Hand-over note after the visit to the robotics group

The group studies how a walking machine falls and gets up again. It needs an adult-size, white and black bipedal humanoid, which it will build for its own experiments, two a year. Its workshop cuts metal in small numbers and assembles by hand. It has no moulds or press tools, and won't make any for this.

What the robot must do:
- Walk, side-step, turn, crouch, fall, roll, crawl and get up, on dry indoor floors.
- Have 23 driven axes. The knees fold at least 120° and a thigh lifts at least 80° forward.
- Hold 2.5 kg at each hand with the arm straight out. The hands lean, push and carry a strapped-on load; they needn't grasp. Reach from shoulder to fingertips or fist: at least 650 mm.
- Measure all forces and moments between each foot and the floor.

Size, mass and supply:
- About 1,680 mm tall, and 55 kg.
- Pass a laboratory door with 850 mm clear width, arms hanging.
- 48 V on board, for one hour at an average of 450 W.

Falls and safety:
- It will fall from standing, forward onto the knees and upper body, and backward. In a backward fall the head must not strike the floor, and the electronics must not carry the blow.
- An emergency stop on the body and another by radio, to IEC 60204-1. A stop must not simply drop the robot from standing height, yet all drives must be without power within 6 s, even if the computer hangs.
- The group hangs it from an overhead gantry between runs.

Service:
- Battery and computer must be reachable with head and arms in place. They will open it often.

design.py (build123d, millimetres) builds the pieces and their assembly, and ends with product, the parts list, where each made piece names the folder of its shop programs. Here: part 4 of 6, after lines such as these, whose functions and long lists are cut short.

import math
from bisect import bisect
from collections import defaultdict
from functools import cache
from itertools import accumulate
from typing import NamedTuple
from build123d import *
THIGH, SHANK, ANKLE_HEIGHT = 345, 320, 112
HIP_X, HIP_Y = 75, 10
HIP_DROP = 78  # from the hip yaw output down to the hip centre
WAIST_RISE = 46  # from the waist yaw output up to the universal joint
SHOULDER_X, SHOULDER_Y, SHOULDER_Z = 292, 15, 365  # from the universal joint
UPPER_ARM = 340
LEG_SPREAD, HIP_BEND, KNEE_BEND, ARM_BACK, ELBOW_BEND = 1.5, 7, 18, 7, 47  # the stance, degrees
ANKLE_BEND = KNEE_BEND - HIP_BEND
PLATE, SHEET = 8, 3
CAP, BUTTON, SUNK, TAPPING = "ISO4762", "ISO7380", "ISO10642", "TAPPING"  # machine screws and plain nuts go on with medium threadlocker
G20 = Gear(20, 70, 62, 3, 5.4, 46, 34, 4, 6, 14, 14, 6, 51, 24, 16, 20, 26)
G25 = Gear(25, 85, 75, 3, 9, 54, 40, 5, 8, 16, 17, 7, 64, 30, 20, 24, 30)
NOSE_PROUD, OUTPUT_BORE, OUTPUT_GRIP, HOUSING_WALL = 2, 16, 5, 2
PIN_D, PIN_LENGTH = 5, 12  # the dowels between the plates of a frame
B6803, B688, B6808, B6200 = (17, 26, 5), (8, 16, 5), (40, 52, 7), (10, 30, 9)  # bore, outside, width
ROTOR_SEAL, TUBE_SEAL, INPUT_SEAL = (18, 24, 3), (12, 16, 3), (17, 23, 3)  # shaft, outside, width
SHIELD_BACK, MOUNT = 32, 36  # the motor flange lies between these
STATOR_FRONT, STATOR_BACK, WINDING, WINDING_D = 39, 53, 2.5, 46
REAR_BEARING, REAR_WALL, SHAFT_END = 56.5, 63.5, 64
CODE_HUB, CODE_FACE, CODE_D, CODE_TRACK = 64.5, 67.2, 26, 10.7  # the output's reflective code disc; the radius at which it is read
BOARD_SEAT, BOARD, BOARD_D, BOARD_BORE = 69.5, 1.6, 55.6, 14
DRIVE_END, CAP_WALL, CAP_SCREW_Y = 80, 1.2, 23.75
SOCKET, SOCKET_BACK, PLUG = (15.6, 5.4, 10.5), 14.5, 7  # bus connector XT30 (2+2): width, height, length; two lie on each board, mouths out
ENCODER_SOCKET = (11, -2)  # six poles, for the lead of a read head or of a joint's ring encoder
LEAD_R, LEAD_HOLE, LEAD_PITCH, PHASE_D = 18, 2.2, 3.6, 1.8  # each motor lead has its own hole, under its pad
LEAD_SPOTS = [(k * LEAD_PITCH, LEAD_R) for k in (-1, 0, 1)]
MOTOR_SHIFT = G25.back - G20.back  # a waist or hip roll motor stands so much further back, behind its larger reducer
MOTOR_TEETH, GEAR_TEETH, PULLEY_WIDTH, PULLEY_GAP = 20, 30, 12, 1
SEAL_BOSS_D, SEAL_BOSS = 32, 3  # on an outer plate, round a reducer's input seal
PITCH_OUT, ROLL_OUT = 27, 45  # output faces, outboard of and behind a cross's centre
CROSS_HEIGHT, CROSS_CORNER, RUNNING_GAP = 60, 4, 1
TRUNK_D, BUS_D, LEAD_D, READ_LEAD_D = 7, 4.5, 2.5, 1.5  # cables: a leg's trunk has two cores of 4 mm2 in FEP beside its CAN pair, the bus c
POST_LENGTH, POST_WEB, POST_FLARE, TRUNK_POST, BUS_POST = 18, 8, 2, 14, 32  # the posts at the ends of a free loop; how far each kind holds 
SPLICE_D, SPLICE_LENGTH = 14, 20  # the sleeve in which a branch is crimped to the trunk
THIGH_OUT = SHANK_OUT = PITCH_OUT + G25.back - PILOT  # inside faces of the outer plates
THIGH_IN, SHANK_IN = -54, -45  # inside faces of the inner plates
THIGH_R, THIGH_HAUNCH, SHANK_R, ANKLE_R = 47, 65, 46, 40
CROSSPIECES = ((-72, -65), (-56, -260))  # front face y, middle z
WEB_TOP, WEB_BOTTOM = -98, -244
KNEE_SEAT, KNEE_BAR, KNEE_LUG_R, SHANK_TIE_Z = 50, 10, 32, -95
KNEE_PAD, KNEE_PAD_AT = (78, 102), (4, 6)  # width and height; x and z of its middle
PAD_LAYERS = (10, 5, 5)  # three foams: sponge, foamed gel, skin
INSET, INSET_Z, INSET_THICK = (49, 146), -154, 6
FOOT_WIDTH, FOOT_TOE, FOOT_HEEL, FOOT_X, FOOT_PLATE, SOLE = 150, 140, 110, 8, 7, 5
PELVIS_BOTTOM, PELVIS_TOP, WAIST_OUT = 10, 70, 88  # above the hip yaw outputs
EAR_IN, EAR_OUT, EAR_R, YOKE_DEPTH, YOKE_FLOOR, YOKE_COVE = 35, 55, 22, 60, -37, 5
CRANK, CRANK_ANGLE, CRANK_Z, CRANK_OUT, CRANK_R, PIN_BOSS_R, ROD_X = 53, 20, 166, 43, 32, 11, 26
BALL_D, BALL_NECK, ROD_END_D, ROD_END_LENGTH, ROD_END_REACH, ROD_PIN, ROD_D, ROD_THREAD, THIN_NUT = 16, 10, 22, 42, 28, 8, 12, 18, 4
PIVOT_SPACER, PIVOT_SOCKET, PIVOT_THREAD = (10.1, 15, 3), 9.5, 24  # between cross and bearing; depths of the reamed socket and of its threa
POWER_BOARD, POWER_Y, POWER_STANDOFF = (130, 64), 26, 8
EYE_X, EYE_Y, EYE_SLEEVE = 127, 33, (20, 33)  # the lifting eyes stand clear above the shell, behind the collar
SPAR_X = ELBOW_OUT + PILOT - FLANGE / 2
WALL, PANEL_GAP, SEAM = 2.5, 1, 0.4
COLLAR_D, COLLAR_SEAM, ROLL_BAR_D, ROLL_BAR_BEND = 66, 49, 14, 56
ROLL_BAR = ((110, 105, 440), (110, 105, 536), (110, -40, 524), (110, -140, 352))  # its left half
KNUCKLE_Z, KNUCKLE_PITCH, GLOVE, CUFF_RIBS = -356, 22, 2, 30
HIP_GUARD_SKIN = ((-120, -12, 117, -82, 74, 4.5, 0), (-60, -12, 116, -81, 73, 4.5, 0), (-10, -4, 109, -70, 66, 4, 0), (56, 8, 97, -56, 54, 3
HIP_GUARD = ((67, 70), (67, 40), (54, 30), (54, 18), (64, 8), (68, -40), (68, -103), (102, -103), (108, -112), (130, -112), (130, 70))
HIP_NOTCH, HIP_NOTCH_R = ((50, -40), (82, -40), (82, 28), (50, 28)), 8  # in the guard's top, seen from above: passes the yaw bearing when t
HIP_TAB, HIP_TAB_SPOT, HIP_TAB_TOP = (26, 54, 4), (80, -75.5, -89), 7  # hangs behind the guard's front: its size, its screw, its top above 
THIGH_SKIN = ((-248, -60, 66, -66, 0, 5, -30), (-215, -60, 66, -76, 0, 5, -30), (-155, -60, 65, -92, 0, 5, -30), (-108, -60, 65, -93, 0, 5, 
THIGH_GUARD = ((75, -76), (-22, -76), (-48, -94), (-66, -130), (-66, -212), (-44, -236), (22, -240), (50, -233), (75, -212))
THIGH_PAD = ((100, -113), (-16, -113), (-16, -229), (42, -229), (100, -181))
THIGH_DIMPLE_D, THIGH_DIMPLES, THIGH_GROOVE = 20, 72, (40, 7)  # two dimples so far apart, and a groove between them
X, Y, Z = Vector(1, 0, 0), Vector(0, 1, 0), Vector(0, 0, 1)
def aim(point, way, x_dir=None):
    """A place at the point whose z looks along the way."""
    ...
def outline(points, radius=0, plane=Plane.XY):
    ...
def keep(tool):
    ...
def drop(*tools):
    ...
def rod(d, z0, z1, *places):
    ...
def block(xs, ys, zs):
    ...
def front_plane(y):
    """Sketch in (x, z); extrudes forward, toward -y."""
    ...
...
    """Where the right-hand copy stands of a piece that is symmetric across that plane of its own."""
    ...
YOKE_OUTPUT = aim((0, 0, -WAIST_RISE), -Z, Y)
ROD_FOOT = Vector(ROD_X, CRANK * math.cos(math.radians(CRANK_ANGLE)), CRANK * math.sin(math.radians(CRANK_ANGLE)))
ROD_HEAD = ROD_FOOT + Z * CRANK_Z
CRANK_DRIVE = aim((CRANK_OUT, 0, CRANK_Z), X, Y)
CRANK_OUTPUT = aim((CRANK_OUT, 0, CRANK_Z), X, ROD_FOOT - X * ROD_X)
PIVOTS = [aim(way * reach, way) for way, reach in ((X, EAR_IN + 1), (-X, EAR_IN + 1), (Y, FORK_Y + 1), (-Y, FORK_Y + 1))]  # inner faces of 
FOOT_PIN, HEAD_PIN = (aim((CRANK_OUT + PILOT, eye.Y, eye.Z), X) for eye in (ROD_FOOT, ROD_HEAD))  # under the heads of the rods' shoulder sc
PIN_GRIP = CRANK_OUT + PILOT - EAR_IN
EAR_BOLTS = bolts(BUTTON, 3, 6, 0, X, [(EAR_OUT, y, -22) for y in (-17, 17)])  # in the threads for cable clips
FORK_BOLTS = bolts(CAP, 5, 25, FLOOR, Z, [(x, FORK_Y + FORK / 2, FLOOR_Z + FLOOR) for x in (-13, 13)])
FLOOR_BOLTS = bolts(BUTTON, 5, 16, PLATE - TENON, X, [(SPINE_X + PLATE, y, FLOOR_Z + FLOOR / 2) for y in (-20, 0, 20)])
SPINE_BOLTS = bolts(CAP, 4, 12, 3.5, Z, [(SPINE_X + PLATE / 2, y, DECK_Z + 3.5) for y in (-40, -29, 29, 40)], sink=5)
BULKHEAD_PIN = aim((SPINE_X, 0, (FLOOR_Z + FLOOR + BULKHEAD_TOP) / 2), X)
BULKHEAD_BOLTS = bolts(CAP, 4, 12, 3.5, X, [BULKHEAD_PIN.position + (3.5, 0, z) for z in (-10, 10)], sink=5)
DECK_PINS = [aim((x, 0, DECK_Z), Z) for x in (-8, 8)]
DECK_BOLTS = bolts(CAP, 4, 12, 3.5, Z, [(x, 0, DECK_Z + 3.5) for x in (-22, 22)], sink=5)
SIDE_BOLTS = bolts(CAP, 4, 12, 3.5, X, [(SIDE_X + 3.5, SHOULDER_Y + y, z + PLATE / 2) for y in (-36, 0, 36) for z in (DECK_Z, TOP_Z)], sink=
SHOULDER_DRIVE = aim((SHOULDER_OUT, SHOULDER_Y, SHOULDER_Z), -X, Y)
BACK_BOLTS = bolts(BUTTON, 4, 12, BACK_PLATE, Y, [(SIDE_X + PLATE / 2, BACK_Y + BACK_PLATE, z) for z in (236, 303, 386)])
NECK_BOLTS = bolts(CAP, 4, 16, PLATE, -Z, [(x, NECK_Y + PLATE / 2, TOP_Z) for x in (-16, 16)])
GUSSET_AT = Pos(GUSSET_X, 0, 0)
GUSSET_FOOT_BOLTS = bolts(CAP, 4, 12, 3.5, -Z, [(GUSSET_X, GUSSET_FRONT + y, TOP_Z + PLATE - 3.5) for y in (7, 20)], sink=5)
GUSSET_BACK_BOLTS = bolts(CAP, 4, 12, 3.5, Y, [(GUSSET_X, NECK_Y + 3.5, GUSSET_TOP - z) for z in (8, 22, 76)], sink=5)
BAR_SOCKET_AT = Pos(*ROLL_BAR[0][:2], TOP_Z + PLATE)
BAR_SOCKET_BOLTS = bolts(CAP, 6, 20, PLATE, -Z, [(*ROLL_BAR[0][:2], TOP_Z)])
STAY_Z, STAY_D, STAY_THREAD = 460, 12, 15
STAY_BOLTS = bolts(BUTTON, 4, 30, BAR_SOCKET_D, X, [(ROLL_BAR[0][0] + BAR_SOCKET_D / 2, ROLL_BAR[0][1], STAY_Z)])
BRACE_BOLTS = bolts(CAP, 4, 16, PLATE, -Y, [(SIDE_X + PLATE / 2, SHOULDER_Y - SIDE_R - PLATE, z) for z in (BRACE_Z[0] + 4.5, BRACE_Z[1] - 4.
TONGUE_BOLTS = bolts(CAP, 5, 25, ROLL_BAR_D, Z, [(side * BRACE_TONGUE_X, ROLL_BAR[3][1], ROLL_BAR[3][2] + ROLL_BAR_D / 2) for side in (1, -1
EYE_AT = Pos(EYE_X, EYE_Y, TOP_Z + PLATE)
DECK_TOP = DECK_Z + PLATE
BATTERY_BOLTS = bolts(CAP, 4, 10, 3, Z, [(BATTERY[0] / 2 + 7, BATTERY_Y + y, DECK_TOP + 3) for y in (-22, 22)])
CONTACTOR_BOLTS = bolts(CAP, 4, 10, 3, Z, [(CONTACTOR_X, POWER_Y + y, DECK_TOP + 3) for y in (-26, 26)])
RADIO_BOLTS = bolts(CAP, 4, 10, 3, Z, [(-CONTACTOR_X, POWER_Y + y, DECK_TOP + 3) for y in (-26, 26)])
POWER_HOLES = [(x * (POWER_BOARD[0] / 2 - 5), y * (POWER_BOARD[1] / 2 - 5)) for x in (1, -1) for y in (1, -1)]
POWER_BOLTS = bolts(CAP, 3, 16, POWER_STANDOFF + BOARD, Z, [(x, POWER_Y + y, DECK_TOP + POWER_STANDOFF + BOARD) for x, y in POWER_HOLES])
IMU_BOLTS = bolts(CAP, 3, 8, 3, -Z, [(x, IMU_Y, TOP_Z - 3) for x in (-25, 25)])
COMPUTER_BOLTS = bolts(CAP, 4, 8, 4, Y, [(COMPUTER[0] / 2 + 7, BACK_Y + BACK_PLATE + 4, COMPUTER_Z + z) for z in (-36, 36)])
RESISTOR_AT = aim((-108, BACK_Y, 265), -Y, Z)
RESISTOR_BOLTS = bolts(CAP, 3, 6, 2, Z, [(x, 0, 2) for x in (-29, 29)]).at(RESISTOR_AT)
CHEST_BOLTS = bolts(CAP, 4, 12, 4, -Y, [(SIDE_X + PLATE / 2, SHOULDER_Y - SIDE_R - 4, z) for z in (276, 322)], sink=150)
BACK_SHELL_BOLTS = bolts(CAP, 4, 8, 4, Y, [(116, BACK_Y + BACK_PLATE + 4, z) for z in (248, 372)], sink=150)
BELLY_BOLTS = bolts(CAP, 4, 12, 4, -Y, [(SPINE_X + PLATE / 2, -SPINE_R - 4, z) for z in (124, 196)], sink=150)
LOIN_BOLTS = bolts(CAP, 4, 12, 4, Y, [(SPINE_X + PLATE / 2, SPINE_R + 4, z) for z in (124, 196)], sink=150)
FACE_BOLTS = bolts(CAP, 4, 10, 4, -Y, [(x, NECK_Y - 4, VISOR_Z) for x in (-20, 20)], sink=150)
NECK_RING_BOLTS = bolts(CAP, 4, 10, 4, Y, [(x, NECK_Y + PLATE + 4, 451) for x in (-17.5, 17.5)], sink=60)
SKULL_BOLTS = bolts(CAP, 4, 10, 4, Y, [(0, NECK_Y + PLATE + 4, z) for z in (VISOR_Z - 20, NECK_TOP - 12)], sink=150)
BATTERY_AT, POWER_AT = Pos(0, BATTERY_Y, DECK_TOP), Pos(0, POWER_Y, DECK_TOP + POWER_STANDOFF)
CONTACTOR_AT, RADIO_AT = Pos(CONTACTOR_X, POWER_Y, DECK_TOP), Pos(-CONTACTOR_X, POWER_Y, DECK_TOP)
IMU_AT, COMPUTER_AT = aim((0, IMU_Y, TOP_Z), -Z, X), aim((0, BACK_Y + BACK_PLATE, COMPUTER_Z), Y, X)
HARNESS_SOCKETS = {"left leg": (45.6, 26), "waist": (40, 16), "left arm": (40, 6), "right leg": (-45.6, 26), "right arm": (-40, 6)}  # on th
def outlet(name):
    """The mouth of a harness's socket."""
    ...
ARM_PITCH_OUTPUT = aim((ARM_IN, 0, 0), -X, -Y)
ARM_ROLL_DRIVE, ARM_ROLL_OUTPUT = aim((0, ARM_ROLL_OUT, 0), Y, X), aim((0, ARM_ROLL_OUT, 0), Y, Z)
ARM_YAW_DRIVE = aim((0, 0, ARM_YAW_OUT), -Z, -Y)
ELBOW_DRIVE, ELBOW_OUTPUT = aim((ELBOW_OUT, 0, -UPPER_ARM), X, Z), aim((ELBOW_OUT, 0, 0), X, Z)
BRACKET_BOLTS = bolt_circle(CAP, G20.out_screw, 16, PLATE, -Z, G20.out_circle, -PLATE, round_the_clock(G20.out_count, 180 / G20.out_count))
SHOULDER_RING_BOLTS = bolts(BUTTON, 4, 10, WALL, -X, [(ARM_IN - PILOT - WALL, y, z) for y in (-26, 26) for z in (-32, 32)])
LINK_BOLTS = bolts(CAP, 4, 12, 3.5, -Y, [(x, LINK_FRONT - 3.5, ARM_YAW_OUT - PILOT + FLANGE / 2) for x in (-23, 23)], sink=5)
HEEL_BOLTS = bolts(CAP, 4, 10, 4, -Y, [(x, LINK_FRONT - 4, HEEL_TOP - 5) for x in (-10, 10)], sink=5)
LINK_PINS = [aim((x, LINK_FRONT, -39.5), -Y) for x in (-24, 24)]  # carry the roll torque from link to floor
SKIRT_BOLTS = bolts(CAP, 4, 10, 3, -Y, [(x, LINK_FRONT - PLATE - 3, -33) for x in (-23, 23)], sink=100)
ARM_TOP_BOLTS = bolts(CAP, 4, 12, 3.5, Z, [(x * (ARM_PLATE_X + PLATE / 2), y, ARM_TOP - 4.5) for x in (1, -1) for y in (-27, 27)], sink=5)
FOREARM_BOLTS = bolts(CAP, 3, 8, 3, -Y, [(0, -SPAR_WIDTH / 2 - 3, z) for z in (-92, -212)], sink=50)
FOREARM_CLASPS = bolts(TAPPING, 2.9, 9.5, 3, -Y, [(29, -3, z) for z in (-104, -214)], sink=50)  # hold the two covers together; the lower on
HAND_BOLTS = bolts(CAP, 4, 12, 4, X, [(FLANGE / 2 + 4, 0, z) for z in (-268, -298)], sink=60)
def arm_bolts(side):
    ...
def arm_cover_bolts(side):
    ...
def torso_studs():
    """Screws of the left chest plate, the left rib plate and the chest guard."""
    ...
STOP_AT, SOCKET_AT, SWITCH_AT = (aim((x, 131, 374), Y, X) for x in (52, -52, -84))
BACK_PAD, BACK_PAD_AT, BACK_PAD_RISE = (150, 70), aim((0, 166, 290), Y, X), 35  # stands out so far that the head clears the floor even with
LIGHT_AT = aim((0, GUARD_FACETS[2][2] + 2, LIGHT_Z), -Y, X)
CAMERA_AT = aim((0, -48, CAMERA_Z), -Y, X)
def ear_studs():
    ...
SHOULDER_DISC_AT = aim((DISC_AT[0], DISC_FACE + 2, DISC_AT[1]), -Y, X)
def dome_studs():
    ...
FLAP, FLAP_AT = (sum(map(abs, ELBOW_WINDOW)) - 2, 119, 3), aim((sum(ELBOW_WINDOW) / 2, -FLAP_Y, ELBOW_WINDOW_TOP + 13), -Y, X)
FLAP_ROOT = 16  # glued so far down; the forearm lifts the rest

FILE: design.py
# ---------------------------------------------------------------- leg
HIP_TAB_AT, HIP_TAB_BOLTS = aim(HIP_TAB_SPOT, -Y, X), bolts(TAPPING, 2.9, 9.5, 3, Z, [(0, 0, 3)], sink=4)


def make_hip_guard_tab():
    width, length, thick = HIP_TAB
    with BuildPart() as tab:
        with BuildSketch() as sketch:
            with Locations((0, HIP_TAB_TOP)):
                Rectangle(width, length, align=(Align.CENTER, Align.MAX))
            fillet(sketch.vertices().group_by(Axis.Y)[0], width / 2 - 1)
        extrude(amount=-thick)
        stud_bosses(HIP_TAB_BOLTS)
    return tab.part


@cache
def make_left_hip_guard():
    (width, _, thick), (x, y, z) = HIP_TAB, HIP_TAB_SPOT
    sides, top = (x - width / 2 - 2, x + width / 2 + 1), z + HIP_TAB_TOP + 0.2
    seat = [block(sides, (-100, y), (-130, top)), block(sides, (-100, y + thick), (top, top + 3))]  # the tab lies on it, under a ledge
    with BuildPart() as guard:
        add(skin(HIP_GUARD_SKIN, 0, top=(24, "flat")))
        drop(skin(HIP_GUARD_SKIN, WALL, top=(24, "flat")) - [*posts(HIP_GUARD_BOLTS), *seat])
        keep(prism(HIP_GUARD, (-100, 100)))
        extrude(outline(HIP_NOTCH, HIP_NOTCH_R, Plane.XY.offset(CROSS_HEIGHT / 2)), HIP_DROP, mode=Mode.SUBTRACT)
        add(rod(HIP_GUARD_BOLTS.well + 3, -HIP_GUARD_BOLTS.grip, 0, *HIP_GUARD_BOLTS.spots))
        holes(HIP_GUARD_BOLTS, HIP_TAB_BOLTS.at(HIP_TAB_AT))
    return guard.part


def make_right_hip_guard():
    return other_hand(make_left_hip_guard())


GUARD_REACH = (-120, -THIGH_R - SHEET - 3)


@cache
def make_left_thigh_guard():
    with BuildPart() as guard:
        add(skin(THIGH_SKIN))
        keep(prism(THIGH_GUARD, GUARD_REACH, 12))
        drop(prism(THIGH_PAD, (-130, 0), 22), block((THIGH_OUT - 1, 80), (-THIGH_HAUNCH - 1, 0), (WEB_TOP, 0)))
        drop(skin(THIGH_SKIN, WALL) - posts(THIGH_GUARD_BOLTS))
        blunt(guard.solid())
        x, _, z = THIGH_GUARD_BOLTS.spots[1].position
        with BuildSketch(front_plane(-55)) as mark:  # the lower dimple lies round a screw
            with Locations((x, z), (x, z + THIGH_DIMPLES)):
                Circle(THIGH_DIMPLE_D / 2)
            with Locations((x, z + THIGH_DIMPLES / 2)):
                SlotOverall(*THIGH_GROOVE, rotation=90)
        drop(extrude(mark.sketch, 50, mode=Mode.PRIVATE) - skin(THIGH_SKIN, 0.8))
        add(rod(THIGH_GUARD_BOLTS.well + 3, -THIGH_GUARD_BOLTS.grip, 1, *THIGH_GUARD_BOLTS.spots))
        holes(THIGH_GUARD_BOLTS)
    return guard.part


def make_right_thigh_guard():
    return other_hand(make_left_thigh_guard())


@cache
def make_left_thigh_pad():
    with BuildPart() as pad:
        add(skin(THIGH_SKIN, -1.5))
        keep(prism([(x + SEAM, z - math.copysign(SEAM, z + 165)) for x, z in THIGH_PAD], GUARD_REACH, 22))
        drop(skin(THIGH_SKIN, WALL - 1) - posts(THIGH_PAD_BOLTS))
        add(rod(THIGH_PAD_BOLTS.well + 3, -THIGH_PAD_BOLTS.grip, 1, *THIGH_PAD_BOLTS.spots))
        holes(THIGH_PAD_BOLTS)
    return pad.part


def make_right_thigh_pad():
    return other_hand(make_left_thigh_pad())


INSET_AT = aim((KNEE_PAD_AT[0], -SHANK_R - SHEET, INSET_Z), -Y, X)


def make_shin_inset():
    with BuildPart() as inset:
        with BuildSketch():
            SlotOverall(INSET[1], INSET[0], rotation=90)
        extrude(amount=INSET_THICK)
        fillet(inset.edges().group_by(Axis.Z)[-1], 2.5)
        holes(INSET_BOLTS.at(INSET_AT.inverse()))
    return inset.part


# ================================================================ where each copy stands, what it moves with, and the order of assembly
PLACES, BODIES = defaultdict(list), defaultdict(list)
JOINS, JOINTS, COUPLES, LOOPS, DRIVES, LIMBS, FOLLOWERS, CABLES, TOOLS = ([] for _ in range(9))


class Link(NamedTuple):
    """A body and a frame on it. The frame is that of the left side; side -1 mirrors all that is placed in it."""

    body: str
    frame: Location
    side: int = 1

    def at(self, place):
        return self._replace(frame=self.frame * place)

    def then(self, body, place=Pos()):
        return Link(body, self.frame * place, self.side)

    def point(self, local=(0, 0, 0)):
        x, y, z = (self.frame * Pos(local)).position
        return [round(v, 4) for v in (self.side * x, y, z)]

    def way(self, local):
        return [round((b - a) / 1000, 6) for a, b in zip(self.point(), self.point(Vector(local) * 1000))]

    def move(self, local):
        return [round(b - a, 4) for a, b in zip(self.point(), self.point(local))]

    def as_fitted(self, symmetry="y"):
        """The true frame of a piece that both hands share."""
        return self if self.side > 0 else Link(self.body, mirrored(self.frame, symmetry))

    def axis(self, local):
        return [self.side * v for v in self.way(local)]

    @property
    def hand(self):
        return "Left" if self.side > 0 else "Right"


def copy_of(piece, link, symmetry="y"):
    PLACES[piece].append(link.frame if link.side > 0 else mirrored(link.frame, symmetry))
    BODIES[link.body].append(name := f"{piece}-{len(PLACES[piece])}")
    return name


class Bench:
    """Steps of assembly. A way is the side that a piece comes from, in its link's frame."""

    def __init__(self, name):
        self.name, self.steps = name, []

    def step(self, copies, link, way, travel=150, **more):
        self.steps.append({"put": copies, **({"from": link.way(Vector(way).normalized()), "travel": travel} if way and self.steps else {}), **more})

    def put(self, piece, link, way=None, symmetry="y", join=None, **more):
        self.step([name := copy_of(piece, link, symmetry)], link, way, **more)
        if join:
            JOINS.append([name, *join])
        return name

    def screws(self, b, link):
        ways = defaultdict(list)
        for spot in b.spots:
            ways[tuple(link.at(spot).way(Z))].append(copy_of(b.name, link.at(spot)))
        self.steps += [{"put": copies, "from": list(way), "travel": b.length + b.sink + 10} for way, copies in ways.items()]

    def bearing(self, name, inner, outer, way, shaft=None, seat=None):
        rings = [copy_of(f"{name} inner ring", inner), copy_of(f"{name} outer ring", outer)]
        self.step(rings, outer, way)
        JOINS.extend([ring, mate, "press"] for ring, mate in zip(rings, (shaft, seat)) if mate)
        return rings

    def pins(self, places, link, seat):
        for place in places:
            self.put("Frame dowel", link.at(place * Pos(0, 0, -PIN_LENGTH / 2)), Z, join=(seat, "press"), travel=30)

    def add(self, group, link, way=None, travel=200, **more):
        self.steps.append({"group": group.name, "steps": group.steps})
        self.step(["@" + group.name], link, way, travel, **more)


def hinge(name, on, moves, axis, span=None, pose=0):
    JOINTS.append({"name": name, "type": "hinge", "on": on.body, "moves": moves.body, "at": moves.point(), "axis": moves.axis(axis),
                   **({"range": [span[0] - pose, span[1] - pose]} if span else {})})


def turn_of(joint):
    return next(j for j in JOINTS if j["name"] == joint)


def spinning(name, joint, carrier):
    """A rotor or input shaft: a body that turns in the carrier, parallel to that joint."""
    JOINTS.append({"name": name, "type": "hinge", "on": carrier.body, "moves": name, "at": carrier.point(), "axis": turn_of(joint)["axis"]})
    return carrier.then(name)


def reducer(bench, gear, ratio, housing, fixed, output, core):
    """Output bearing, flexspline and circular spline, built from the output face backward. core puts in what sits in the bearing's bore."""
    size = f"{gear.size} i{ratio}"
    ring, _ = bench.bearing(f"Output bearing {gear.size}", output, fixed, None)
    bench.put("Dowel", output.at(dowel_spot(gear) * DOWEL_END), -Z, join=(ring, "press"))
    inside = core(ring)
    flexspline = bench.put(f"Flexspline {size}", output, Z)
    bench.screws(flex_bolts(gear), output)
    bench.put(housing, fixed, Z)
    bench.put(f"Circular spline {size}", fixed, Z)
    return flexspline, inside


def follow(joint, body, fixed, ratio, wave, flexspline):
    """The wave generator runs against the output, seen from the link that holds the circular spline."""
    COUPLES.append({"follows": body, "drive": joint, "ratio": -ratio if turn_of(joint)["on"] == fixed.body else ratio, "between": [wave, flexspline], "unit": True})


def wave_generator(bench, gear, ratio, link):
    wave = bench.put(f"Wave generator {gear.size} i{ratio}", link, -Z)
    bench.screws(wave_bolts(gear), link)
    return wave


def motor_core(core, joint, fixed, rotor, shaft, shield_piece="Bearing shield", sealed=True):
    """Threads the front shield, both bearings and the rotor onto the shaft, from its back."""
    shield, seat = Bench(f"{joint} shield"), MOUNT - B6803[2]
    plate = shield.put(shield_piece, fixed)
    if sealed:
        shield.put("Shaft seal", fixed.at(Pos(0, 0, seat - 0.2 - ROTOR_SEAL[2])), -Z, join=(plate, "press"))
    core.add(shield, fixed, Z)
    front, rear = (Pos(0, 0, z) for z in (seat, REAR_BEARING))
    core.bearing("Bearing 6803", rotor.at(front), fixed.at(front), Z, shaft, plate)
    core.put("Snap ring", fixed.at(Pos(0, 0, MOUNT)), Z)
    magnets = core.put("Rotor", rotor, Z, join=(shaft, "glue"))
    core.bearing("Bearing 6803", rotor.at(rear), fixed.at(rear), Z, shaft)
    return magnets


def geared_core(joint, gear, ratio, fixed, rotor):
    """The core of a coaxial drive, with its wave generator; fixed is the reducer's frame."""
    core, cam, size = Bench(f"{joint} rotor set"), fixed.then(rotor.body), "Waist " * (gear is G25)
    shaft = core.put(f"{size}rotor shaft".capitalize(), rotor, symmetry="x")
    core.put("Tube seal", cam.at(Pos(0, 0, gear.back - gear.spline)), -Z, join=(shaft, "press"))
    wave = wave_generator(core, gear, ratio, cam)
    return core, shaft, wave, motor_core(core, joint, rotor.then(fixed.body), rotor, shaft, f"{size}bearing shield".capitalize())


def motor_case(bench, joint, fixed, rotor, shaft):
    """Housing with wave spring and stator, and the rotor's encoder ring behind it. That is pressed on before the reducer is fitted, with the shaft's nose on the anvil."""
    case = Bench(f"{joint} stator set")
    housing = case.put("Motor housing", fixed)
    case.put("Wave spring", fixed.at(Pos(0, 0, REAR_BEARING + B6803[2])), -Z)
    stator = case.put("Stator", fixed, -Z, join=(housing, "glue"))
    bench.add(case, fixed, Z)
    bench.put("Rotor encoder ring", rotor, Z, join=(shaft, "press"))
    return stator


def motor_back(bench, fixed, output=None, tube=None):
    """The output's code disc, the board with that disc's read head, and the cap."""
    seat = fixed.at(Pos(0, 0, BOARD_SEAT))
    if tube:
        bench.put("Output encoder ring", output, Z, join=(tube, "press"))
        reader, over, beside = Bench(f"{bench.name} board set"), DRIVE_END - CAP_WALL - 1, BOARD_BORE / 2 + 3.5
        board = reader.put("Drive board", seat)
        reader.put("Output encoder head", fixed, -Z, join=(board, "glue"))
        bench.add(reader, fixed, Z)
        x, y = ENCODER_SOCKET
        cable(READ_LEAD_D, (fixed.as_fitted(), (-CODE_TRACK, 0, BOARD_SEAT), (-CODE_TRACK, 0, over), (-CODE_TRACK, beside, over), (x, beside, over), (x, y, over)))
    else:
        board = bench.put("Drive board", seat, Z)
    sockets = {end: bench.put("Bus socket", mouth(fixed, end), end * Y, join=(board, "solder")) for end in (1, -1)}
    cap = bench.put("Drive cap", fixed, Z)
    bench.screws(CAP_BOLTS, fixed)
    if not tube:  # the joint encoder's lead comes in here
        bench.put("Cap bush", fixed.at(Pos(0, 0, DRIVE_END - CAP_WALL)), Z, join=(cap, "glue"))
    for x, y in LEAD_SPOTS:
        cable(PHASE_D, (fixed.as_fitted(), (x, y, STATOR_BACK + WINDING), (x, y, BOARD_SEAT)))
    return sockets


def mouth(drive, end):
    """The mouth of the bus socket at that end of a drive's x."""
    return drive.at(aim((end * (SOCKET_BACK + SOCKET[2]), 0, BOARD_SEAT + BOARD + SOCKET[1] / 2), end * X, Y))


def plug_in(bench, drive, sockets, ends=(1, -1)):
    for end in ends:
        bench.put("Bus plug", mouth(drive, end), join=(sockets[end], "press"), path=[mouth(drive, end).move(6 * Z), drive.move(40 * Z)])


# N m lasting and peak, degrees a second, by size and ratio. The motor gives 0.54 N m at 11 A, and 0.98 at the boards' limit of 20 A; the gearing passes 75%.
# Size 20 is held to what the reducer bears. The legs' pitch axes, with their belts 150 : 1, are rated by the motor; so are hip roll and waist, whose peak is held to 90.
RATINGS = {(20, 100): (28, 57, 300), (20, 160): (34, 64, 180), (25, 100): (60, 110, 300), (25, 160): (65, 90, 200)}
WAIST_SPEED = 120


def rate(joint, stator, rotor, gear, ratio):
    DRIVES.append({"joint": joint, "by": [stator, rotor], **dict(zip(("rated", "peak", "speed"), RATINGS[gear.size, ratio]))})


def coaxial_drive(bench, joint, fixed, output, ratio, ends=(1, -1), liner=None):
    """Builds a drive aside and screws it into the link's plate. Where a cable runs through it, a liner is pushed so far back in its tube."""
    head, rotor = Bench(f"{joint} reducer"), spinning(f"{joint} rotor", joint, fixed)
    drive, shaft, wave, magnets = geared_core(joint, G20, ratio, fixed, rotor)
    stator = motor_case(drive, joint, fixed, rotor, shaft)
    flexspline, tube = reducer(head, G20, ratio, "Gear housing", fixed, output, lambda ring: head.put("Cable tube", output, -Z, join=(ring, "glue")))
    drive.add(head, fixed, -Z)
    drive.screws(STACK_BOLTS, fixed)
    sockets = motor_back(drive, fixed, output, tube)
    if liner is not None:
        drive.put("Tube liner", output.at(Pos(0, 0, liner)), Z, join=(tube, "glue"))
    rate(joint, stator, magnets, G20, ratio)
    follow(joint, rotor.body, fixed, ratio, wave, flexspline)
    bench.add(drive, fixed, -Z)
    bench.screws(MOUNT_BOLTS, fixed)
    plug_in(bench, fixed, sockets, ends)


def large_drive(bench, joint, fixed, output, ends=(1, -1), liner=False):
    """The same motor behind a size 25 reducer, for waist and hip roll."""
    motor, head = fixed.at(Pos(0, 0, MOTOR_SHIFT)), Bench(f"{joint} reducer")
    rotor = spinning(f"{joint} rotor", joint, motor)
    drive, shaft, wave, magnets = geared_core(joint, G25, 160, fixed, rotor)
    stator = motor_case(drive, joint, motor, rotor, shaft)
    drive.screws(SHIELD_BOLTS, motor)
    flexspline, tube = reducer(head, G25, 160, "Waist gear housing", fixed, output, lambda ring: head.put("Waist encoder tube", output, -Z, join=(ring, "glue")))
    drive.add(head, fixed, -Z)
    sockets = motor_back(drive, motor, output.at(Pos(0, 0, MOTOR_SHIFT)), tube)
    if liner:
        drive.put("Long tube liner", output, Z, join=(tube, "glue"))
    rate(joint, stator, magnets, G25, 160)
    follow(joint, rotor.body, fixed, 160, wave, flexspline)
    bench.add(drive, fixed, -Z)
    bench.screws(WAIST_MOUNT_BOLTS, fixed)
    plug_in(bench, motor, sockets, ends)


def belt_drive(bench, plate, joint, link, belt, output, ends=(1, -1)):
    """Reducer and motor go onto the inside of an outer plate, pulleys and belt onto its outside. The motor is then drawn along its slots, and its screws are tightened."""
    gear, fixed, motor = belt.gear, link.at(belt.head), link.at(belt.motor)
    shaft_body, rotor = spinning(f"{joint} input", joint, fixed), spinning(f"{joint} rotor", joint, motor)
    head, wave_set, core = Bench(f"{joint} reducer"), Bench(f"{joint} input set"), Bench(f"{joint} rotor set")
    front, rear = Pos(0, 0, NOSE_BEARING), Pos(0, 0, gear.back)
    shaft = wave_set.put("Large input shaft", shaft_body, symmetry="x")
    wave = wave_generator(wave_set, gear, 100, shaft_body)
    wave_set.bearing("Bearing 6803", shaft_body.at(rear), fixed.at(rear), Z, shaft)

    def nose(ring):
        head.bearing("Bearing 688", shaft_body.at(front), output.at(front), Z, shaft, ring)
        return ring

    flexspline, hub = reducer(head, gear, 100, "Large gear housing", fixed, output, nose)
    head.add(wave_set, fixed, Z)  # an anvil backs the 688's inner ring through the output's bore, which is capped afterwards
    head.put("Sealing cap", output, -Z, join=(hub, "press"))
    follow(joint, shaft_body.body, fixed, 100, wave, flexspline)
    bench.put("Input seal", link.at(belt.outside * Pos(0, 0, SEAL_BOSS - INPUT_SEAL[2])), Z, join=(plate, "press"))
    bench.put("Wave spring", fixed.at(rear * Pos(0, 0, B6803[2])), -Z)
    bench.add(head, fixed, -Z)
    bench.screws(gear_bolts(gear), fixed)
    spindle = core.put("Pulley shaft", rotor, symmetry="x")
    magnets = motor_core(core, joint, motor, rotor, spindle, sealed=False)
    stator = motor_case(core, joint, motor, rotor, spindle)
    sockets = motor_back(core, motor)
    rate(joint, stator, magnets, gear, 100)
    bench.add(core, motor, Z)
    bench.screws(MOTOR_BOLTS, motor)
    plug_in(bench, motor, sockets, ends)
    seats = rotor.at(Pos(0, 0, MOTOR_PULLEY_Z)), shaft_body.at(Pos(0, 0, pulley_z(gear)))
    small = bench.put("Motor pulley", seats[0], -Z, "x")
    large = bench.put("Reducer pulley", seats[1], Z, "x")
    for seat in seats:
        bench.put("Set screw", seat.at(SET_SCREW_AT), Z, travel=20)
    flat = fixed.at(Pos(0, 0, pulley_z(gear) + PULLEY_WIDTH / 2))
    band = bench.put(f"{joint.split()[1].title()} belt", flat, symmetry="z", in_place="wound")
    COUPLES.append({"follows": rotor.body, "drive": shaft_body.body, "between": [small, large], "belt": band})


def support(bench, fixed, moving, seat, way=-Z):
    """The 6808 in a cross or plate; returns its inner ring."""
    place = Pos(0, 0, PLATE + RUNNING_GAP)
    return bench.bearing("Bearing 6808", fixed.at(place), moving.at(place), way, seat=seat)[0]


def pitch_support(bench, fixed, moving, seat):
    """The scale goes in from above, once the output's screws have been driven through its bore."""
    bench.put("Joint encoder ring", moving, join=(seat, "glue"), path=[moving.move(3 * Z), moving.move(-150 * X)])
    return support(bench, fixed, moving, seat)


def close_pitch_joint(bench, joint, fixed, ring):
    set_ = Bench(f"{joint} trunnion")
    pin = set_.put("Pitch trunnion", fixed)
    set_.put("Joint encoder head", fixed, Z, join=(pin, "glue"))
    JOINS.append([ring, pin, "press"])
    bench.add(set_, fixed, -Z)
    bench.screws(TRUNNION_BOLTS, fixed)


ANKLE_ROLL_DRIVE = ROLL_DRIVE * Rot(0, 0, 90)  # its plugs look sideways, so that no cable stands out behind the heel


def yoke_set(joint, yoke, cross_link, cross_piece):
    """The back cheek with the roll drive, the cross and its front bearing."""
    bench, output, hip = Bench(f"{joint} set"), cross_link.at(ROLL_OUTPUT), cross_piece == "Hip cross"
    plate = bench.put("Hip cheek" if hip else "Back cheek", yoke, symmetry="x")
    bush = bench.put("Cable bush", yoke.at(CHEEK_BUSH), Z, join=(plate, "glue"))
    if hip:
        bench.put("Trunk splice", yoke.at(ROLL_SPLICE), Z, join=(bush, "glue"))
        large_drive(bench, joint, yoke.at(ROLL_DRIVE), output, ends=(1,), liner=True)
    else:
        coaxial_drive(bench, joint, yoke.at(ANKLE_ROLL_DRIVE), output, 100)
    frame = bench.put(cross_piece, cross_link, -Y, "z")
    bench.screws(HIP_ROLL_BOLTS if hip else output_bolts(G20), output)
    return bench, frame, support(bench, yoke.at(ROLL_TRUNNION), cross_link.at(ROLL_TRUNNION), frame)


def yoke_bridge(bench, yoke):
    bench.pins(FRONT_CHEEK_PINS + BACK_CHEEK_PINS, yoke, bench.put("Yoke bridge", yoke, -Z, "x"))
    bench.screws(output_bolts(G20), yoke.at(BRIDGE_OUTPUT))


def close_yoke(bench, joint, yoke, hung, ring):
    """What hangs on the back cheek slides onto the bridge's dowels from behind, the front cheek from the front."""
    front, pin = Bench(f"{joint} front"), yoke.at(ROLL_TRUNNION)
    bench.add(hung, yoke, path=[yoke.move(8 * Y), yoke.move(-200 * Z)])
    bench.screws(BACK_CHEEK_BOLTS, yoke)
    front.put("Front cheek", yoke, symmetry="x")
    disc = front.put("Roll disc", pin, -Z, join=(ring, "press"))
    front.screws(DISC_BOLTS, pin)
    front.put("Disc lid", pin, -Z, join=(disc, "press"))
    bench.add(front, yoke, -Y)
    bench.screws(FRONT_CHEEK_BOLTS, yoke)


def pad(bench, name, link, under):
    for layer, thick, depth in zip(("sponge", "gel", "skin"), PAD_LAYERS, accumulate((0, *PAD_LAYERS))):
        under = bench.put(f"{name} pad {layer}", link.at(Pos(0, 0, depth)), Z, join=(under, "glue"))


def post_on(bench, piece, link, way=Z):
    post = bench.put(piece, link, way)
    bench.screws(POST_BOLTS, link)
    return post


def inner_plate(bench, piece, link, *fitted):
    """A link's inner plate comes with its cable posts, each a piece and a place; the trunk's last splice lies against its post."""
    side = Bench(f"{link.body} inner side")
    plate = side.put(piece, link)
    for kind, place in fitted:
        post = post_on(side, kind, link.at(place))
        if kind == "Trunk post":
            side.put("Trunk splice", link.at(THIGH_SPLICE), Z, join=(post, "glue"))
    bench.add(side, link, -X)
    return plate

def leg(main, pelvis):
    side, hand = pelvis.hand.lower(), pelvis.hand
    yoke = pelvis.then(f"{side} hip yoke", Pos(HIP_X, HIP_Y, -HIP_DROP))
    hip = yoke.then(f"{side} hip cross", Rot(0, -LEG_SPREAD, 0))
    thigh = hip.then(f"{side} thigh", Rot(-HIP_BEND, 0, 0))
    shank = thigh.then(f"{side} shank", Pos(0, 0, -THIGH) * Rot(KNEE_BEND, 0, 0))
    ankle = shank.then(f"{side} ankle cross", Pos(0, 0, -SHANK) * Rot(-ANKLE_BEND, 0, 0))
    foot = ankle.then(f"{side} foot", Rot(0, LEG_SPREAD, 0))
    hinge(f"{side} hip yaw", pelvis, yoke, Z, (-60, 60))
    hinge(f"{side} hip roll", yoke, hip, -Y, (-30, 30), LEG_SPREAD)
    hinge(f"{side} hip pitch", hip, thigh, -X, (-30, 90), HIP_BEND)  # the blue crosspiece meets the yoke just beyond
    hinge(f"{side} knee", thigh, shank, X, (-10, 135), KNEE_BEND)
    hinge(f"{side} ankle pitch", shank, ankle, -X, (-30, 45), ANKLE_BEND)
    hinge(f"{side} ankle roll", ankle, foot, Y, (-30, 30), LEG_SPREAD)

    bench, sole, heel = Bench(f"{side} leg"), Bench(f"{side} foot set"), foot.at(Rot(0, 180, 0))
    plate = sole.put(f"{hand} foot plate", foot, symmetry="x")
    sensor = sole.put("Force sensor", heel.at(BRIDGE_OUTPUT), -Z)
    sole.screws(SENSOR_BOLTS, foot)
    sole.screws(STAND_BOLTS, foot)
    sole.put("Sole", foot.at(Pos(FOOT_X, (FOOT_HEEL - FOOT_TOE) / 2, -ANKLE_HEIGHT)), -Z, join=(plate, "glue"))
    sole.put("Dowel", heel.at(BRIDGE_OUTPUT * dowel_spot(G20) * DOWEL_END), -Z, join=(sensor, "press"))
    yoke_bridge(sole, heel)
    bench.add(sole, foot)
    ankle_set, ankle_cross, ankle_ring = yoke_set(f"{side} ankle roll", heel, ankle, "Ankle cross")
    close_yoke(bench, f"{side} ankle roll", heel, ankle_set, ankle_ring)

    outer, knee, tie = Bench(f"{side} shank side"), Bench(f"{side} knee set"), Bench(f"{side} shank tie set")
    plate = outer.put(f"{hand} shank outer plate", shank, symmetry="x")
    belt_drive(outer, plate, f"{side} ankle pitch", shank, ANKLE_BELT, ankle.at(PITCH_OUTPUT))
    outer.put("Belt drum", shank, X)
    outer.screws(DRUM_BOLTS, shank)
    outer.put("Ankle belt guard", shank.at(ANKLE_BELT.outside), Z)
    outer.screws(BELT_GUARD_BOLTS, shank.at(ANKLE_BELT.outside))
    bench.add(outer, shank, X)
    bench.screws(output_bolts(G25), ankle.at(PITCH_OUTPUT))
    pin = shank.at(pitch_trunnion(SHANK_IN, -SHANK))
    ring = pitch_support(bench, pin, ankle.at(pitch_trunnion(SHANK_IN)), ankle_cross)
    knee.pins(KNEE_LUG_PINS, shank, knee.put("Knee lug", shank))
    knee.pins(RUNG_PINS[KNEE_BAR_Z], shank, knee.put("Knee bar", shank.at(Pos(0, 0, KNEE_BAR_Z)), -Z, "z"))
    knee.screws(KNEE_LUG_BOLTS, shank)
    tie.pins(RUNG_PINS[SHANK_TIE_Z], shank, tie.put("Shank tie", shank.at(Pos(0, 0, SHANK_TIE_Z)), symmetry="z"))
    for rung_set in (knee, tie):
        bench.add(rung_set, shank, -X)
    inner = inner_plate(bench, "Shank inner plate", shank, ("Cable post", SHANK_POST))
    bench.screws(rung_bolts(False, *RUNGS), shank)
    close_pitch_joint(bench, f"{side} ankle pitch", pin, ring)
    bench.screws(rung_bolts(True, *RUNGS), shank)
    bench.put("Knee buttress", shank.at(BUTTRESS_MIDDLE), -Y, "x")
    bench.screws(BUTTRESS_BOLTS, shank)
    shin = bench.put("Shin plate", shank.at(front_plate_middle(SHANK_R)), -Y)
    bench.screws(edge_bolts(SHANK_EDGES, SHANK_R, SHIN_ROWS), shank)
    bench.put("Shin inset", shank.at(INSET_AT), Z, "x")
    bench.screws(INSET_BOLTS, shank)
    pad(bench, "Knee", shank.at(aim((KNEE_PAD_AT[0], -SHANK_R - SHEET, KNEE_PAD_AT[1]), -Y, X)), shin)

    outer, knee_output = Bench(f"{side} thigh side"), shank.at(aim((PITCH_OUT, 0, 0), X, Z))
    plate = outer.put("Thigh outer plate", thigh)
    belt_drive(outer, plate, f"{side} hip pitch", thigh, HIP_BELT, hip.at(PITCH_OUTPUT), ends=(1,))
    DRIVES[-1]["peak"] = 91  # held there by the controller, together with hip roll, to spare the hip yaw bearing
    belt_drive(outer, plate, f"{side} knee", thigh, KNEE_BELT, knee_output, ends=(-1,))
    for belt in (HIP_BELT, KNEE_BELT):
        outer.put("Belt guard", thigh.at(belt.outside), Z)
        outer.screws(BELT_GUARD_BOLTS, thigh.at(belt.outside))
    bench.add(outer, thigh, X)
    bench.screws(output_bolts(G25), knee_output)
    hip_set, hip_cross, hip_ring = yoke_set(f"{side} hip roll", yoke, hip, "Hip cross")
    bench.add(hip_set, thigh, -X)
    bench.screws(output_bolts(G25), hip.at(PITCH_OUTPUT))
    pins = [thigh.at(pitch_trunnion(THIGH_IN, z)) for z in (0, -THIGH)]
    rings = [pitch_support(bench, pin, link.at(pitch_trunnion(THIGH_IN)), seat) for pin, link, seat in zip(pins, (hip, shank), (hip_cross, inner))]
    post_on(bench, "Trunk post", hip.at(CROSS_POST), X)
    for level, (y, z), spot in zip(("upper", "lower"), CROSSPIECES, CROSSPIECE_PINS):
        tie = Bench(f"{side} {level} crosspiece set")
        tie.pins(crosspiece_pins(True, [spot]) + crosspiece_pins(False, [spot]), thigh, tie.put("Thigh crosspiece", thigh.at(THIGH_MIDDLE * Pos(0, y, z)), symmetry="x"))
        bench.add(tie, thigh, -X)
    bench.screws(crosspiece_bolts(True, CROSSPIECE_HOLES), thigh)
    inner_plate(bench, "Thigh inner plate", thigh, ("Trunk post", HIP_POST), ("Cable post", KNEE_POST))
    bench.screws(crosspiece_bolts(False, CROSSPIECE_HOLES), thigh)
    for joint, pin, ring in zip(("hip pitch", "knee"), pins, rings):
        close_pitch_joint(bench, f"{side} {joint}", pin, ring)
    bench.put("Thigh web", thigh.at(front_plate_middle(THIGH_R)), -Y)
    bench.screws(edge_bolts(THIGH_EDGES, THIGH_R, WEB_ROWS), thigh)
    for piece, screws in (("thigh guard", THIGH_GUARD_BOLTS), ("thigh pad", THIGH_PAD_BOLTS)):
        bench.put(f"{hand} {piece}", thigh, -Y, "x")
        bench.screws(screws, thigh)
    guard = Bench(f"{side} hip guard set")
    guard.put(f"{hand} hip guard", thigh, symmetry="x")
    guard.put("Hip guard tab", thigh.at(HIP_TAB_AT), -Y, "x")
    guard.screws(HIP_TAB_BOLTS, thigh.at(HIP_TAB_AT))
    bench.add(guard, thigh, X)
    bench.screws(HIP_GUARD_BOLTS, thigh)

    coaxial_drive(main, f"{side} hip yaw", pelvis.at(HIP_YAW_DRIVE), yoke.at(BRIDGE_OUTPUT), 100, ends=(1,), liner=0)
    main.put("Trunk splice", pelvis.at(YAW_SPLICE), -Z)
    yoke_bridge(main, yoke)
    close_yoke(main, f"{side} hip roll", yoke, bench, hip_ring)
    leg_cables(pelvis, yoke, hip, thigh, shank, ankle, foot)


def arm(main, torso):
    side, hand = torso.hand.lower(), torso.hand
    shoulder = torso.then(f"{side} shoulder", Pos(SHOULDER_X, SHOULDER_Y, SHOULDER_Z) * Rot(ARM_BACK, 0, 0))
    link = shoulder.then(f"{side} shoulder link")
    upper = link.then(f"{side} upper arm")
    fore = upper.then(f"{side} forearm", Pos(0, 0, -UPPER_ARM) * Rot(-ELBOW_BEND, 0, 0))
    spar = fore.at(Pos(SPAR_X, 0, 0))
    hinge(f"{side} shoulder pitch", torso, shoulder, -X, (-30, 170), -ARM_BACK)
    hinge(f"{side} shoulder roll", shoulder, link, -Y, (-5, 60))
    hinge(f"{side} shoulder yaw", link, upper, Z, (-90, 90))
    hinge(f"{side} elbow", upper, fore, -X, (0, 120), ELBOW_BEND)

    bench, outer = Bench(f"{side} arm"), Bench(f"{side} elbow set")
    bench.put("Arm top plate", upper, symmetry="x")
    coaxial_drive(bench, f"{side} shoulder yaw", upper.at(ARM_YAW_DRIVE), link.at(ARM_YAW_DRIVE), 160, liner=OUTPUT_GRIP)
    outer.put("Arm outer plate", upper)
    coaxial_drive(outer, f"{side} elbow", upper.at(ELBOW_DRIVE), fore.at(ELBOW_OUTPUT), 160, ends=(1,))
    outer.put("Forearm spar", spar, -X)
    outer.screws(output_bolts(G20), fore.at(ELBOW_OUTPUT))
    tie = outer.put("Arm tie", upper, -X, "x")
    outer.screws(arm_bolts(1), upper)
    outer.put("Arm inner plate", upper, -X)
    outer.screws(arm_bolts(-1), upper)
    bench.add(outer, upper, -Z)
    bench.screws(ARM_TOP_BOLTS, upper)
    bench.pins(LINK_PINS, link, bench.put("Shoulder floor", link, Z, "x"))
    bench.screws(output_bolts(G20), link.at(ARM_YAW_DRIVE))
    for way, half in ((1, "outer"), (-1, "inner")):
        bench.put(f"{hand} {half} arm cover", upper, X * way, "x")
        bench.screws(arm_cover_bolts(way), upper)
    covers = []
    for half in (spar, spar.at(HALF_TURN)):
        covers.append(bench.put("Forearm cover", half, -Y, "x"))
        bench.screws(FOREARM_BOLTS, half)
    bench.screws(FOREARM_CLASPS.at(Pos(), HALF_TURN), spar.as_fitted("x"))
    flap = bench.put("Elbow flap", upper.at(FLAP_AT), Z, "x", join=(tie, "glue"))
    LIMBS.append({"name": f"{side} elbow flap", "of": flap, "box": [[-FLAP[0], -FLAP[1] - 1, -1], [FLAP[0], -FLAP_ROOT, FLAP[2] + 1]],
                  "at": upper.at(FLAP_AT).point((0, -FLAP_ROOT, FLAP[2])), "axis": upper.axis(-X), "range": [0, 120]})
    FOLLOWERS.append({"joint": f"{side} elbow flap", "between": [f"{side} elbow flap", covers[0]], "toward": -1})
    core = bench.put(f"{hand} hand core", spar, -Z, "x")
    bench.screws(HAND_BOLTS, spar)
    bench.put("Glove", spar, -Z, "x")
    TOOLS.append({"on": core, "at": spar.point((0, 0, KNUCKLE_Z)), "payload_kg": 2.5})

    bracket = Bench(f"{side} shoulder set")
    bracket.put("Shoulder bracket", shoulder, symmetry="z")
    bracket.put("Shoulder ring", shoulder, -X)
    bracket.screws(SHOULDER_RING_BOLTS, shoulder)
    coaxial_drive(main, f"{side} shoulder pitch", torso.at(SHOULDER_DRIVE), shoulder.at(ARM_PITCH_OUTPUT), 160)
    main.add(bracket, shoulder, X)
    main.screws(BRACKET_BOLTS, shoulder.at(ARM_PITCH_OUTPUT))
    coaxial_drive(main, f"{side} shoulder roll", shoulder.at(ARM_ROLL_DRIVE), link.at(ARM_ROLL_OUTPUT), 160)
    main.put("Shoulder link", link, -Y, "x")
    main.screws(output_bolts(G20), link.at(ARM_ROLL_OUTPUT))
    main.add(bench, link, path=[link.move((PIN_LENGTH / 2 + 0.5) * Y), link.move(-200 * Z)])
    for screws in (LINK_BOLTS, HEEL_BOLTS):
        main.screws(screws, link)
    skirt = main.put(f"{hand} shoulder skirt", link, X, "x")
    main.screws(SKIRT_BOLTS, link)
    main.put("Shoulder disc", link.at(SHOULDER_DISC_AT), Z, join=(skirt, "glue"))
    main.put(f"{hand} shoulder cap", link, Z, "x")
    main.screws(dome_studs(), link)
    arm_cables(torso, shoulder, link, upper)


def waist(main, pelvis):
    """Two cranks in the belly stand on the yoke by a rod each: together they pitch the torso, against each other they roll it."""
    yoke = pelvis.then("waist yoke", Pos(0, 0, WAIST_OUT + WAIST_RISE))
    spider, torso = yoke.then("waist cross"), yoke.then("torso")
    hinge("waist yaw", pelvis, yoke, Z, (-45, 45))
    hinge("waist pitch", yoke, spider, X, (-20, 60))
    hinge("waist roll", spider, torso, Y, (-20, 20))
    large_drive(main, "waist yaw", pelvis.at(WAIST_YAW_DRIVE), yoke.at(YOKE_OUTPUT), ends=(1,))
    fork = main.put("Waist yoke", yoke, Z)
    main.screws(output_bolts(G25), yoke.at(YOKE_OUTPUT))

    def pivot(bench, place, holder, seat):
        bench.put("Pivot spacer", spider.at(place * Pos(0, 0, -PIVOT_SPACER[2])), Z)
        bench.bearing("Bearing 6200", spider.at(place), holder.at(place), Z, seat=seat)
        return spider.at(place * Pos(0, 0, B6200[2]))

    cage, web = Bench("waist set"), Bench("bulkhead set")
    cage.put("Waist cross", spider)
    rear, front = (pivot(cage, place, torso, cage.put("Waist fork", torso.at(turn), Y)) for turn, place in zip((Pos(), HALF_TURN), PIVOTS[2:]))
    cage.put("Axle screw", front, Z)
    cage.put("Pivot spacer", rear, Z)
    cage.put("Locking nut M8", rear.at(Pos(0, 0, PIVOT_SPACER[2])), Z)
    cage.put("Torso floor", torso, Z)
    cage.screws(FORK_BOLTS.at(Pos(), HALF_TURN), torso)
    main.add(cage, torso, Z)
    for place in PIVOTS[:2]:
        main.put("Pivot screw", pivot(main, place, yoke, fork), Z)
    main.screws(left_and_right(EAR_BOLTS), yoke)
    web.pins([BULKHEAD_PIN, mirrored(BULKHEAD_PIN), *DECK_PINS], torso, web.put("Spine bulkhead", torso))
    main.add(web, torso, Z)
    for side, joint, other in ((1, "waist pitch", "waist roll"), (-1, "waist roll", "waist pitch")):
        half, foot = torso._replace(side=side), yoke._replace(side=side)
        name = half.hand.lower()
        crank = half.then(f"{name} crank", CRANK_OUTPUT)
        push = half.then(f"{name} rod", Pos(ROD_FOOT))
        hinge(f"{name} crank", half, crank, Z)
        JOINTS.append({"name": f"{name} rod", "type": "ball", "on": crank.body, "moves": push.body, "at": half.point(ROD_HEAD), "axis": [0, 0, 1], "range": [-60, 60]})
        LOOPS.append({"between": [push.body, yoke.body], "type": "ball", "at": half.point(ROD_FOOT), "axis": [0, 0, 1]})
        spine, strut = Bench(f"{name} spine"), Bench(f"{name} rod set")
        spine.put("Spine plate", half)
        large_drive(spine, f"{name} crank", half.at(CRANK_DRIVE), crank)
        # Both motors work both axes and share their torque between them; each axis is listed under one motor, with what the two give when it works alone
        lever = ROD_X / ROD_FOOT.Y if side < 0 else 1
        DRIVES[-1].update({"joint": joint, "with": other, "speed": WAIST_SPEED, **{key: round(2 * lever * DRIVES[-1][key]) for key in ("rated", "peak")}})
        spine.put("Crank", crank, -Z)
        spine.screws(output_bolts(G25), crank)
        main.add(spine, half, X)
        main.screws(FLOOR_BOLTS, half)
        main.screws(BULKHEAD_BOLTS, half)
        strut.put("Push rod", push)
        for place, holder, eye in ((Pos(), foot, ROD_FOOT), (Pos(0, 0, CRANK_Z) * FLIP, half.then(crank.body), ROD_HEAD)):
            end = Bench(f"{name} rod end on {holder.body}")
            end.step([copy_of("Rod end", push.at(place)), copy_of("Rod end ball", holder.at(aim(eye, X)))], push.at(place), None)
            end.put("Thin nut M8", push.at(place * Pos(0, 0, ROD_END_REACH - THIN_NUT) * Rot(0, 0, 90)), Z)
            strut.add(end, push.at(place), -Z)
        main.add(strut, half, Y)
        for pin, holder in ((FOOT_PIN, foot), (HEAD_PIN, half.then(crank.body))):
            main.put("Rod screw", holder.at(pin), Z, travel=60)
            main.put("Locking nut M6", holder.at(pin * Pos(0, 0, -PIN_GRIP - 2 * (EAR_IN - ROD_X)) * FLIP), path=[[-9 * side, 0, 0], [0, 60, 0]])
    return torso


def chest(main, torso):
    halves = [torso, torso._replace(side=-1)]
    main.put("Torso deck", torso, Z)
    main.screws(left_and_right(SPINE_BOLTS), torso)
    main.screws(DECK_BOLTS, torso)
    for x, y in POWER_HOLES:
        main.put("Board spacer", torso.at(Pos(x, POWER_Y + y, DECK_TOP)), Z)
    for piece, place, screws in (("Power board", POWER_AT, POWER_BOLTS), ("Contactor", CONTACTOR_AT, CONTACTOR_BOLTS), ("Radio stop receiver", RADIO_AT, RADIO_BOLTS)):
        main.put(piece, torso.at(place), Z)
        main.screws(screws, torso)
    for name in HARNESS_SOCKETS:
        socket, mate = ("Trunk socket", "Trunk plug") if name.endswith("leg") else ("Upright bus socket", "Bus plug")
        main.put(mate, torso.at(outlet(name)), Z, join=(main.put(socket, torso.at(outlet(name)), Z, join=("Power board-1", "solder")), "press"))
    top, rear = Bench("top set"), Bench("back plate set")
    top.put("Torso top", torso)
    top.put("Neck post", torso, Z)
    top.screws(NECK_BOLTS, torso)
    for half in halves:
        top.put("Neck gusset", half.at(GUSSET_AT), -Y, "x")
        top.screws(GUSSET_FOOT_BOLTS, half)
        top.screws(GUSSET_BACK_BOLTS, half)
        top.put("Eye sleeve", half.at(EYE_AT), Z)
        top.put("Lifting eye", half.at(EYE_AT * Pos(0, 0, EYE_SLEEVE[1])), Z)
        top.put("Roll bar socket", half.at(BAR_SOCKET_AT), Z)
        top.screws(BAR_SOCKET_BOLTS, half)
    top.put("Inertial unit", torso.at(IMU_AT), Z)
    top.screws(IMU_BOLTS, torso)
    lower, upper = (SIDE_BOLTS._replace(spots=SIDE_BOLTS.spots[k::2]) for k in (0, 1))
    for half in halves:
        main.put("Torso side", half.at(Pos(0, SHOULDER_Y, 0)), X)
        main.screws(lower, half)
    main.add(top, torso, Z)
    main.screws(left_and_right(upper), torso)
    main.put("Roll bar brace", torso, -Y)
    main.screws(left_and_right(BRACE_BOLTS), torso)
    rear.put("Torso back", torso)
    rear.put("Braking resistor", torso.at(RESISTOR_AT), Z)
    rear.screws(RESISTOR_BOLTS, torso)
    main.add(rear, torso, Y)
    main.screws(left_and_right(BACK_BOLTS), torso)
    main.put("Computer", torso.at(COMPUTER_AT), Z)
    main.screws(left_and_right(COMPUTER_BOLTS), torso)


def head(main, torso):
    face = Bench("face set")
    main.put("Neck ring", torso, Z)
    main.screws(NECK_RING_BOLTS, torso)
    shell = face.put("Face shell", torso)
    face.put("Camera", torso.at(CAMERA_AT), Z, join=(shell, "glue"))
    face.put("Jaw", torso, -Y)
    face.screws(ear_studs(), torso)
    main.add(face, torso, -Y)
    main.screws(FACE_BOLTS, torso)
    main.put("Visor", torso, -Y, join=(shell, "glue"))
    main.put("Skull shell", torso, Y)
    main.screws(SKULL_BOLTS, torso)


def armour(main, torso):
    """The battery and the torso's covers go on last, so they come off with head and arms in place."""
    bar, back, guard = Bench("roll bar set"), Bench("back set"), Bench("chest guard set")
    main.put("Battery", torso.at(BATTERY_AT), -Y)
    main.screws(left_and_right(BATTERY_BOLTS), torso)
    shell = back.put("Back shell", torso)
    for piece, place, nut in (("Stop button", STOP_AT, 22), ("Charging socket", SOCKET_AT, 16), ("Main switch", SWITCH_AT, 16)):
        back.put(piece, torso.at(place), Z)
        back.put(f"Panel nut M{nut}", torso.at(place), -Z)
    pad(back, "Back", torso.at(BACK_PAD_AT), shell)
    main.add(back, torso, Y)
    main.screws(left_and_right(BACK_SHELL_BOLTS), torso)
    for piece, way, screws in (("Chest shell", -Y, CHEST_BOLTS), ("Belly shell", -Y, BELLY_BOLTS), ("Loin shell", Y, LOIN_BOLTS)):
        main.put(piece, torso, way)
        main.screws(left_and_right(screws), torso)
    tube = bar.put("Roll bar", torso)
    bar.put("Collar", torso, along=tube)
    main.add(bar, torso, Z, travel=400)
    main.screws(TONGUE_BOLTS._replace(sink=COLLAR_D / 2), torso)
    main.put("Roll bar stay", torso.at(aim((0, ROLL_BAR[0][1], STAY_Z), X, Z)), -Y)
    main.screws(left_and_right(STAY_BOLTS), torso)
    for half in (torso, torso._replace(side=-1)):
        for piece, screws in zip(("chest plate", "rib plate"), torso_studs()):
            main.put(f"{half.hand} {piece}", half, X / 8 - Y, "x")
            main.screws(screws, half)
    shield = guard.put("Chest guard", torso)
    guard.put("Light bar", torso.at(LIGHT_AT), Z, join=(shield, "glue"))
    main.add(guard, torso, -Y)
    main.screws(torso_studs()[2], torso)


def robot():
    leg_length = THIGH * math.cos(math.radians(HIP_BEND)) + SHANK * math.cos(math.radians(ANKLE_BEND))
    pelvis = Link("pelvis", Pos(0, 0, ANKLE_HEIGHT + leg_length * math.cos(math.radians(LEG_SPREAD)) + HIP_DROP))
    halves, main, guard = [pelvis, pelvis._replace(side=-1)], Bench("robot"), Bench("hip pad set")
    main.put("Pelvis", pelvis)
    for half in halves:
        main.put("End ring", half.at(END_CAP_AT), Z)
        main.put("End cap", half.at(END_CAP_AT), Z)
        main.screws(END_CAP_BOLTS, half.at(END_CAP_AT))
        leg(main, half)
    torso = waist(main, pelvis)
    chest(main, torso)
    for side in (1, -1):
        arm(main, torso._replace(side=side))
    head(main, torso)
    armour(main, torso)
    guard.put("Guard bar", pelvis)
    plate = guard.put("Hip pad plate", pelvis.at(HIP_PAD_AT), Z)
    for place in SADDLES:
        guard.put("Hip pad saddle", pelvis.at(place), -Z)
        guard.screws(SADDLE_BOLTS, pelvis.at(place))
        guard.screws(CROWN_BOLTS, pelvis.at(place))
    pad(guard, "Hip", pelvis.at(HIP_PAD_AT * Pos(0, 0, SHEET)), plate)
    main.add(guard, pelvis, Y)
    main.screws(left_and_right(BAR_BOLTS), pelvis)
    body_cables(pelvis, torso)
    return main.steps


def copies(piece, shape):
    return [place * shape for place in PLACES[piece]]


# Each cable is tied to its link within 25 mm of each plug and on both sides of each free loop; the ties are left out
# Plugs and splices go on once a cable is threaded
BEND = 3.2  # a fixed bend's radius in diameters
PLUG_END, PLUG_Z = SOCKET_BACK + SOCKET[2] + PLUG, BOARD_SEAT + BOARD + SOCKET[1] / 2
TURN, TRUNK_TURN = BEND * BUS_D, BEND * TRUNK_D
BUS_Y, LEAD_Y = -2.5, 4  # side by side in the slots of the inner plates
# A splice's z runs along the trunk, which goes on from its +x side; a branch leaves from its -x side.
ONWARD, BRANCH = 2.5, -3.5
YAW_SPLICE = aim((HIP_X, HIP_Y + 86, PLUG_Z - BRANCH), -Y, Z)
ROLL_SPLICE, THIGH_SPLICE = CHEEK_BUSH * Pos(0, 0, 2), HIP_POST * aim((POST_LENGTH / 2, 0, TRUNK_POST), X, Z)
HIP_LOOP, KNEE_LOOP = (-31, 46, -108), (-18, -10, 23 - THIGH)  # bellies of the free loops, in the thigh: 176 and 163 mm of cable from post to post
WAIST_LOOP = 150  # three cables hang so far behind the waist, and are still slack when it bends, leans and turns at once


class Heading(NamedTuple):
    """A point that a cable passes in a given direction; from one to the next it hangs free."""

    point: tuple
    way: tuple


def cable(d, *runs, finish="black rubber"):
    """Each run is a link and points in its frame. The cable goes straight from one to the next, and round each corner in an arc."""
    stations = [(link, point) for link, *points in runs for point in points]
    spots = [Vector(link.point(point.point if isinstance(point, Heading) else point)) for link, point in stations]
    through = []
    for k, ((link, point), here) in enumerate(zip(stations, spots)):
        before, after = ((b - a).normalized() for a, b in (spots[k - 1:k + 1] if k else spots[:2], spots[k:k + 2] if k < len(spots) - 1 else spots[-2:]))
        half = math.radians(before.get_angle(after)) / 2
        if isinstance(point, Heading):
            passes = [(here, Vector(link.way(point.way)).normalized())]
        elif half < 0.01:
            passes = [(here, after)]
        else:
            reach, sag = BEND * d * math.tan(half), BEND * d * (1 / math.cos(half) - 1)
            passes = [(here - before * reach, before), (here + (after - before).normalized() * sag, (before + after).normalized()), (here + after * reach, after)]
        for spot, way in passes:
            if not through or math.dist(through[-1][1], spot) > 0.5:
                through.append([link.body, [round(v, 2) for v in spot], [round(v, 3) for v in way]])
    CABLES.append({"d": d, "finish": finish, "through": through})

def plug(drive, end, lead=TURN):
    """The run out of a drive's plug, as far as its first corner."""
    return (drive, (end * PLUG_END, 0, PLUG_Z), (end * (PLUG_END + lead), 0, PLUG_Z))


def hollow(drive, end, turn=TURN):
    """From a drive's plug, over its cap and into its cable tube."""
    return (*plug(drive, end, turn), (end * (PLUG_END + turn), 0, PLUG_Z + 2 * turn), (0, 0, PLUG_Z + 2 * turn), (0, 0, BOARD_SEAT))


def back(run):
    return (run[0], *run[:0:-1])


def leaving(splice, x, y=0):
    return (splice, Heading((x, y, SPLICE_LENGTH), Z))


def entering(splice):
    return (splice, Heading((0, 0, 0), Z))


def through_post(post, height):
    return (post, *(Heading((end * POST_LENGTH / 2, 0, height), X) for end in (-1, 1)))
